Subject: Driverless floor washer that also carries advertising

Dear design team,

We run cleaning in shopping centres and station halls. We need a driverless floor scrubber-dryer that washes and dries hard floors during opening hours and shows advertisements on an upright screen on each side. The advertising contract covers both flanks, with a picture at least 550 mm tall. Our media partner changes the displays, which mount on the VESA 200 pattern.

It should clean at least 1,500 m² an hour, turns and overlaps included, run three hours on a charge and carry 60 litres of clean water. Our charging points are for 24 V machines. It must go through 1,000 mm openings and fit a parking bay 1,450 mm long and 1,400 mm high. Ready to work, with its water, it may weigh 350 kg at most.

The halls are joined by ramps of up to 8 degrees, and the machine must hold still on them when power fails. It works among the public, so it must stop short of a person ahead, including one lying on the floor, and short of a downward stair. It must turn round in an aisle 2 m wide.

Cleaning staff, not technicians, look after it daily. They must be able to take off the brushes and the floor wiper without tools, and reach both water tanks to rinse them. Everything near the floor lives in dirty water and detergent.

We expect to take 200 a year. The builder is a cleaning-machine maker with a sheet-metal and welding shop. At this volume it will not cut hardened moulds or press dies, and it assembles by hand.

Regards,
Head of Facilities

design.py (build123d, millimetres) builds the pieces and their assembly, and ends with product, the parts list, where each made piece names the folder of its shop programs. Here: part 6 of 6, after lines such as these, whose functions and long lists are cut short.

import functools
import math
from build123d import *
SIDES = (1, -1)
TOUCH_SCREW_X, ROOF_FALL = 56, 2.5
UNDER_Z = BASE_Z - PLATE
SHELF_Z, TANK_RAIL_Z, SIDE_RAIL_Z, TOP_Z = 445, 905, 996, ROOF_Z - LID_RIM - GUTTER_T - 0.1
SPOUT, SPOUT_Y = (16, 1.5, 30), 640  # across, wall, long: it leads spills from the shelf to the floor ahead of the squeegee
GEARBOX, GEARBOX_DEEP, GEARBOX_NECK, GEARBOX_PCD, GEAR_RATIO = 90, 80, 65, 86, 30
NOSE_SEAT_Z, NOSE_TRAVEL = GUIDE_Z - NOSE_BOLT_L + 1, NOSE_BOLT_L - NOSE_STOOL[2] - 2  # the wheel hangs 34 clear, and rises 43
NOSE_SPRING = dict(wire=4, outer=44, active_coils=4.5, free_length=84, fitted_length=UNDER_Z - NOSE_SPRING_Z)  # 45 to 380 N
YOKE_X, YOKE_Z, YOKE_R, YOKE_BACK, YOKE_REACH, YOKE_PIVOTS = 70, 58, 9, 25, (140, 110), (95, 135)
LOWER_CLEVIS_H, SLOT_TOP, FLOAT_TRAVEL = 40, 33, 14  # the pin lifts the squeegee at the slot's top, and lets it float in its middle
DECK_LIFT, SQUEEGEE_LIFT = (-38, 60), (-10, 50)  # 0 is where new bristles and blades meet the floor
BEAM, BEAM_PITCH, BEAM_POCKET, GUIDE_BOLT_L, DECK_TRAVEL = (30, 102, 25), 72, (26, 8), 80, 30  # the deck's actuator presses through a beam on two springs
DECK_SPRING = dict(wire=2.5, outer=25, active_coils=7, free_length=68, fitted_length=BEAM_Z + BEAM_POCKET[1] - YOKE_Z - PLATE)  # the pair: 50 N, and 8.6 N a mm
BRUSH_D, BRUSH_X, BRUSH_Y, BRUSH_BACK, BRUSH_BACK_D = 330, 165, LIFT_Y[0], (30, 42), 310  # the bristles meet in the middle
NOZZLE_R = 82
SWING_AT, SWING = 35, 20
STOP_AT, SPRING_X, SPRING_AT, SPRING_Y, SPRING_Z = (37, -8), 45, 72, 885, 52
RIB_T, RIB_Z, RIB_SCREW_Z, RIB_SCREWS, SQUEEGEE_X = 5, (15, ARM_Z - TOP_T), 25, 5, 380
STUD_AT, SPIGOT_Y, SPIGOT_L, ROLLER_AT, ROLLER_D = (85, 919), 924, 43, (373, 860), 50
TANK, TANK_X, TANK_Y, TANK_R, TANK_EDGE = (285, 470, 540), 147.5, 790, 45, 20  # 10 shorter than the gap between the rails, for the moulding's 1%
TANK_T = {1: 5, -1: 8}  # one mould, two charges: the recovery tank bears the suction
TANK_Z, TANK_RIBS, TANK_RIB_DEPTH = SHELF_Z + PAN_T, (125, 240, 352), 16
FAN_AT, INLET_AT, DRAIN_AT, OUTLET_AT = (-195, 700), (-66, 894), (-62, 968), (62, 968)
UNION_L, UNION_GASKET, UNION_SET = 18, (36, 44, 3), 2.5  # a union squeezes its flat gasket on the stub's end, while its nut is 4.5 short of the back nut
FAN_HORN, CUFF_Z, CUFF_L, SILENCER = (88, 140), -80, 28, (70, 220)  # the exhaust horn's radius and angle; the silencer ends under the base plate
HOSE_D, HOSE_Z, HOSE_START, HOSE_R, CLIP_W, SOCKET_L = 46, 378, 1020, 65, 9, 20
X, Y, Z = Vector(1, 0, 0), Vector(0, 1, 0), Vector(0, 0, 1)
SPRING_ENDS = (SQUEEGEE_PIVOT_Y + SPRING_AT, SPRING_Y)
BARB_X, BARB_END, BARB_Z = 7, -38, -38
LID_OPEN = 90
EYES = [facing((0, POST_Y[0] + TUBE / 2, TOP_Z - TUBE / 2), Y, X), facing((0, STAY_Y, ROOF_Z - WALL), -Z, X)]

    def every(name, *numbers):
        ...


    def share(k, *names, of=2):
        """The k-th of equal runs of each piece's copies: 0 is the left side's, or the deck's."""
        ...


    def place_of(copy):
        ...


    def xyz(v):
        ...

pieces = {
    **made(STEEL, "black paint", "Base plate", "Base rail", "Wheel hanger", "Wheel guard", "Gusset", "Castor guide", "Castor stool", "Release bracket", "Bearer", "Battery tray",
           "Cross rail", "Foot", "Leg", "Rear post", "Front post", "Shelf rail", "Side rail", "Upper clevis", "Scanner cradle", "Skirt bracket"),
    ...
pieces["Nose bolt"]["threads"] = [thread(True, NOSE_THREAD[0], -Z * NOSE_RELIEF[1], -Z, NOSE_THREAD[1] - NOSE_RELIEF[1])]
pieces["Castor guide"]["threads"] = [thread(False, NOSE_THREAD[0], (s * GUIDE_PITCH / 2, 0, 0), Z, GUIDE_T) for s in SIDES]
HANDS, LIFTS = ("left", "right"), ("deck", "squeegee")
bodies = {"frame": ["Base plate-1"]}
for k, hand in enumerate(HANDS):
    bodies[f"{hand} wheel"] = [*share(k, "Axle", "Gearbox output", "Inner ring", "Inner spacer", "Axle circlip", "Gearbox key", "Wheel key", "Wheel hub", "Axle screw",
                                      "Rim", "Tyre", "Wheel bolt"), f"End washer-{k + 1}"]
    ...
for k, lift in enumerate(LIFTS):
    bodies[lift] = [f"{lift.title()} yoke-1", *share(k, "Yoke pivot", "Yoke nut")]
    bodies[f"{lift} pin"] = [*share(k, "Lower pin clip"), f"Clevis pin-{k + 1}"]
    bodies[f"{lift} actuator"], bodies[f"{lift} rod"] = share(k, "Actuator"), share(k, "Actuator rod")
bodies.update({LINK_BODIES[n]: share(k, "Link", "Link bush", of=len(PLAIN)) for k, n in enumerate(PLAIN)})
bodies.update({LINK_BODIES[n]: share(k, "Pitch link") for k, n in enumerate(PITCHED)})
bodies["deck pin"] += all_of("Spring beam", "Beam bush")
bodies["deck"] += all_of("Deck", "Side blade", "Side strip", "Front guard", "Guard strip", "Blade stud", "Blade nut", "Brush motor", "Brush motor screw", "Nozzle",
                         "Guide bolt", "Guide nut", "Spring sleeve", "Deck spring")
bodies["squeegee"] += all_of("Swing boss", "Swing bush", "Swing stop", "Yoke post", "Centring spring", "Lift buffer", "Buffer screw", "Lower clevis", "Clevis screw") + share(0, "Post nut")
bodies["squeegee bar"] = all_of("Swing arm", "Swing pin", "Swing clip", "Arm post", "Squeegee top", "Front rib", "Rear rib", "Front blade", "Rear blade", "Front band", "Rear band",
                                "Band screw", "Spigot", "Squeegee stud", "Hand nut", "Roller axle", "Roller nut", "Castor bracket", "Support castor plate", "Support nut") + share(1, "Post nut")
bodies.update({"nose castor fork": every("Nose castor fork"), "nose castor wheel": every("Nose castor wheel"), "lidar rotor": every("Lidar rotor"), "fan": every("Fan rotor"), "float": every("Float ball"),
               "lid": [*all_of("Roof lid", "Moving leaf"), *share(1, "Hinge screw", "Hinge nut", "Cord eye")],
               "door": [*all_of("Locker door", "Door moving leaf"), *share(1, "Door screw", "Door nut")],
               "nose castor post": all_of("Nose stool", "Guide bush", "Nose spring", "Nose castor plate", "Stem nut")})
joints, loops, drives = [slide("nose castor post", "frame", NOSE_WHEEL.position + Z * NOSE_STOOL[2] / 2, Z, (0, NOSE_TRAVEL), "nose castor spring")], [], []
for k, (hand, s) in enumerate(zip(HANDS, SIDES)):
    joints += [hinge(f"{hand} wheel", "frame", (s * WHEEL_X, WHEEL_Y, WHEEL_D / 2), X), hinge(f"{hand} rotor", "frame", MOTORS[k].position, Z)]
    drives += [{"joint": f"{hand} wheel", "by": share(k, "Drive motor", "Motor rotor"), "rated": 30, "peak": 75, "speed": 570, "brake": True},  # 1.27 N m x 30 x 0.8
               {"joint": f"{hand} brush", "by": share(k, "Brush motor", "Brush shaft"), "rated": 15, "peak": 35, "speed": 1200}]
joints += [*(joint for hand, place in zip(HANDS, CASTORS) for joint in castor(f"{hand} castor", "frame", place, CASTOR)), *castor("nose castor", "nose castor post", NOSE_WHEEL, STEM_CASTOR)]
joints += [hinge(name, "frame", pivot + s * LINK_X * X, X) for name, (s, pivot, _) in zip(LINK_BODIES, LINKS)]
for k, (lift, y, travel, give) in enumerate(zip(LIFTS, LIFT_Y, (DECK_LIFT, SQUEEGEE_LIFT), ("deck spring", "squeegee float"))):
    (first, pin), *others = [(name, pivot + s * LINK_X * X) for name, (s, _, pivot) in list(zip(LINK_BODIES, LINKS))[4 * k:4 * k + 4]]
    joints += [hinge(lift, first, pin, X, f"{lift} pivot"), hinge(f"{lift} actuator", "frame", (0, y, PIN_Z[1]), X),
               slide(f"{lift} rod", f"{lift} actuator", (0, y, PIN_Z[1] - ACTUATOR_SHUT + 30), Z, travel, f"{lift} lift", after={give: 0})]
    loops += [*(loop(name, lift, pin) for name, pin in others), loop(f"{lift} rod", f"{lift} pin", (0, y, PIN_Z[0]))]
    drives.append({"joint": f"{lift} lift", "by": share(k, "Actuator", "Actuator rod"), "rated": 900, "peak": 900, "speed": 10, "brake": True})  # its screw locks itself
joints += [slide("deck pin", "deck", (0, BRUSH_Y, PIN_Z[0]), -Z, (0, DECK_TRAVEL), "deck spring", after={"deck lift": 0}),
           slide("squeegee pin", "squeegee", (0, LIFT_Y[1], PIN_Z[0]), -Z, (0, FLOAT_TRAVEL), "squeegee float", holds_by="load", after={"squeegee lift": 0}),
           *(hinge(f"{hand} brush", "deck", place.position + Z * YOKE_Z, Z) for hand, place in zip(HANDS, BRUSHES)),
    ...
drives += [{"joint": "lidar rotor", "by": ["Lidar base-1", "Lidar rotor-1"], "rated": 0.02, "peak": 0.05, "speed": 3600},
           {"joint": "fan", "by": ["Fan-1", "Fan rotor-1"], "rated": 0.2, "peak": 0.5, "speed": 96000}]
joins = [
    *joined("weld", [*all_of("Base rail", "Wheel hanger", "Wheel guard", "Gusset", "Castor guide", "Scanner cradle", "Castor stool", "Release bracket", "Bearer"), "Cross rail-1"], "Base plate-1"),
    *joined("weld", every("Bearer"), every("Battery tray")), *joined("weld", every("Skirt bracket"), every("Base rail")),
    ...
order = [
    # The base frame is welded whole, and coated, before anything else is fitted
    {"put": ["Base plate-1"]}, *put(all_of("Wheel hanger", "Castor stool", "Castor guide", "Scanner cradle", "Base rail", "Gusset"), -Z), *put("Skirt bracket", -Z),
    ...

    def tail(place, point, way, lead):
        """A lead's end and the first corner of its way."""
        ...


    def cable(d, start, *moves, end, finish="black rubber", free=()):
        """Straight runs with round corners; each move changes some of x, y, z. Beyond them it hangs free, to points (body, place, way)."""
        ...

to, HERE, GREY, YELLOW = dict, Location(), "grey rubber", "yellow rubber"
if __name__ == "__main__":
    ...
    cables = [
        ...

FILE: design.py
        # Hoses: clean water, on barbs; the shelf's spout; suction, a stretch hose whose cuffs push over the pipe and the spigot
        *(cable(12, tail(place_of("Water valve-1"), (s * BARB_X, BARB_END, BARB_Z), -Y, 46), to(y=505), to(x=s * BRUSH_X), to(y=465), end=[], finish="clear",
                free=[("deck", (s * BRUSH_X, BRUSH_Y + NOZZLE_R, YOKE_Z + z), -Z) for z in (110, 22)]) for s in SIDES),
        cable(SPOUT[0] + 4, tail(place_of("Spout-1"), (0, 0, 0), -Z, SHELF_Z - SPOUT[2] - UNDER_Z), end=[], finish="clear"),
        cable(HOSE_D, tail(place_of("Inlet tail-1"), (0, 0, -UNION_L - 3 - CUFF_L), -Z, 25), end=[], finish=GREY, free=[("squeegee bar", (0, SPIGOT_Y, RIB_Z[1] + SPIGOT_L), -Z)]),
        # The lid's cord hangs between the tanks
        {"d": 3, "finish": "black", "through": [["frame", xyz((EYES[0] * Pos(0, 0, 8)).position), xyz(-Z)], ["frame", [0, 655, 790], xyz(Y)], ["lid", xyz((EYES[1] * Pos(0, 0, 8)).position), xyz(Z)]]}]

    RAISED = {"deck lift": DECK_LIFT[1], "deck spring": 0, "squeegee lift": SQUEEGEE_LIFT[1], "squeegee float": 0}
    WORKING = {"deck lift": -10, "deck spring": 10, "squeegee lift": -FLOAT_TRAVEL / 2, "squeegee float": FLOAT_TRAVEL / 2}  # 40 kg on the brushes

    product = {
        "name": "Floor scrubbing robot with two advertising screens", "yearly": 200,
        "pieces": pieces, "bodies": bodies, "joins": joins, "joints": joints, "loops": loops, "drives": drives,
        "stops": [{"joint": "squeegee swing", "at": s * SWING, "between": ["Swing arm-1", f"Swing stop-{k}"]} for k, s in enumerate(SIDES, 1)]
        # The lid's cord comes taut just before the hinges' stops, and takes a hand's force off them
        + [{"joint": "lid", "at": LID_OPEN + ROOF_FALL, "between": ["Moving leaf-1", "Fixed leaf-1"]}, {"joint": "lid", "at": 0, "between": ["Roof lid-1", "Gutter-1"]}]
        + [{"joint": joint, "at": at, "between": between} for joint, at, *between in (
            ("door", 0, "Locker door-1", "Clamp bar-1"), ("door", LID_OPEN, "Door moving leaf-1", "Door fixed leaf-1"),
            ("nose castor spring", 0, "Guide bush-1", "Nose bolt-1"), ("nose castor spring", NOSE_TRAVEL, "Guide bush-3", "Castor guide-1"),
            ("deck spring", 0, "Beam bush-1", "Guide bolt-1"), ("deck spring", DECK_TRAVEL, "Spring beam-1", "Spring sleeve-1"),
            ("squeegee float", 0, "Clevis pin-2", "Lower clevis-1"), ("squeegee float", FLOAT_TRAVEL, "Clevis pin-2", "Lower clevis-1"))],
        "couples": [{"follows": f"{hand} rotor", "drive": f"{hand} wheel", "ratio": s * GEAR_RATIO, "between": share(k, "Gearbox input", "Gearbox output"), "unit": True}
                    for k, (hand, s) in enumerate(zip(HANDS, SIDES))],
        "rolls": {"along": xyz(-Y), "wheels": [*([f"{hand} wheel", f"Tyre-{k}"] for k, hand in enumerate(HANDS, 1)),
                                               *([f"{hand} castor wheel", f"Castor wheel-{k}"] for k, hand in enumerate(HANDS, 1))]},
        "springs": [{"copy": f"Centring spring-{k}", "from": ["squeegee", [s * SPRING_X, SPRING_ENDS[0], SPRING_Z]], "to": ["squeegee bar", [s * SPRING_X, SPRING_ENDS[1], SPRING_Z]]}
                    for k, s in enumerate(SIDES, 1)]
        + [{"copy": copy, "from": [low, xyz(foot)], "to": [high, xyz(foot + Z * spring["fitted_length"])]}
           for name, spring, low, high in (("Deck spring", DECK_SPRING, "deck", "deck pin"), ("Nose spring", NOSE_SPRING, "nose castor post", "frame"))
           for copy in every(name) for foot in [place_of(copy).position]],
        "tools": [{"on": "Clean tank-1", "at": [TANK_X, TANK_Y, TANK_Z + TANK[2] / 2], "payload_kg": 60}],
        "carries": [{"on": ["Clean tank-1"], "newtons": 600}],
        "cables": cables, "order": order,
        "show": [{"move": {**RAISED, "lidar rotor": 360}, "seconds": 1},
                 {"move": {**WORKING, "left brush": 360, "right brush": -360, "lidar rotor": 720}, "seconds": 1},
                 {"move": {"roll": 500, "left brush": 1440, "right brush": -1440, "squeegee swing": 15, "lidar rotor": 1440}, "seconds": 1.5, "steady": True},
                 {"move": {"roll": 1000, "left brush": 2520, "right brush": -2520, "squeegee swing": -15, "lidar rotor": 2160}, "seconds": 1.5, "steady": True},
                 {"move": {**RAISED, "squeegee swing": 0, "lidar rotor": 2520}, "seconds": 1}],
        "spec": {"size": [870, 1300, 1242], "grams": 226000,
                 "volts": 24, "watts": 1400, "run_hours": 3,  # the mean while it scrubs; all drives at their ratings take 2600
                 "mates": [["Screen tray-1", "VESA 200"]],
                 "loads": [{"in": "Recovery tank-1", "bar": 0.11}],  # sealed suction, which acts inward
                 "flows": [{"of": "water", "bar": 0.05, "in": [*OUTLET_AT, TANK_Z + TANK_T[1]], "out": xyz((place_of("Water valve-1") * Pos(BARB_X, BARB_END + 3, BARB_Z)).position), "bore": 4}]}}
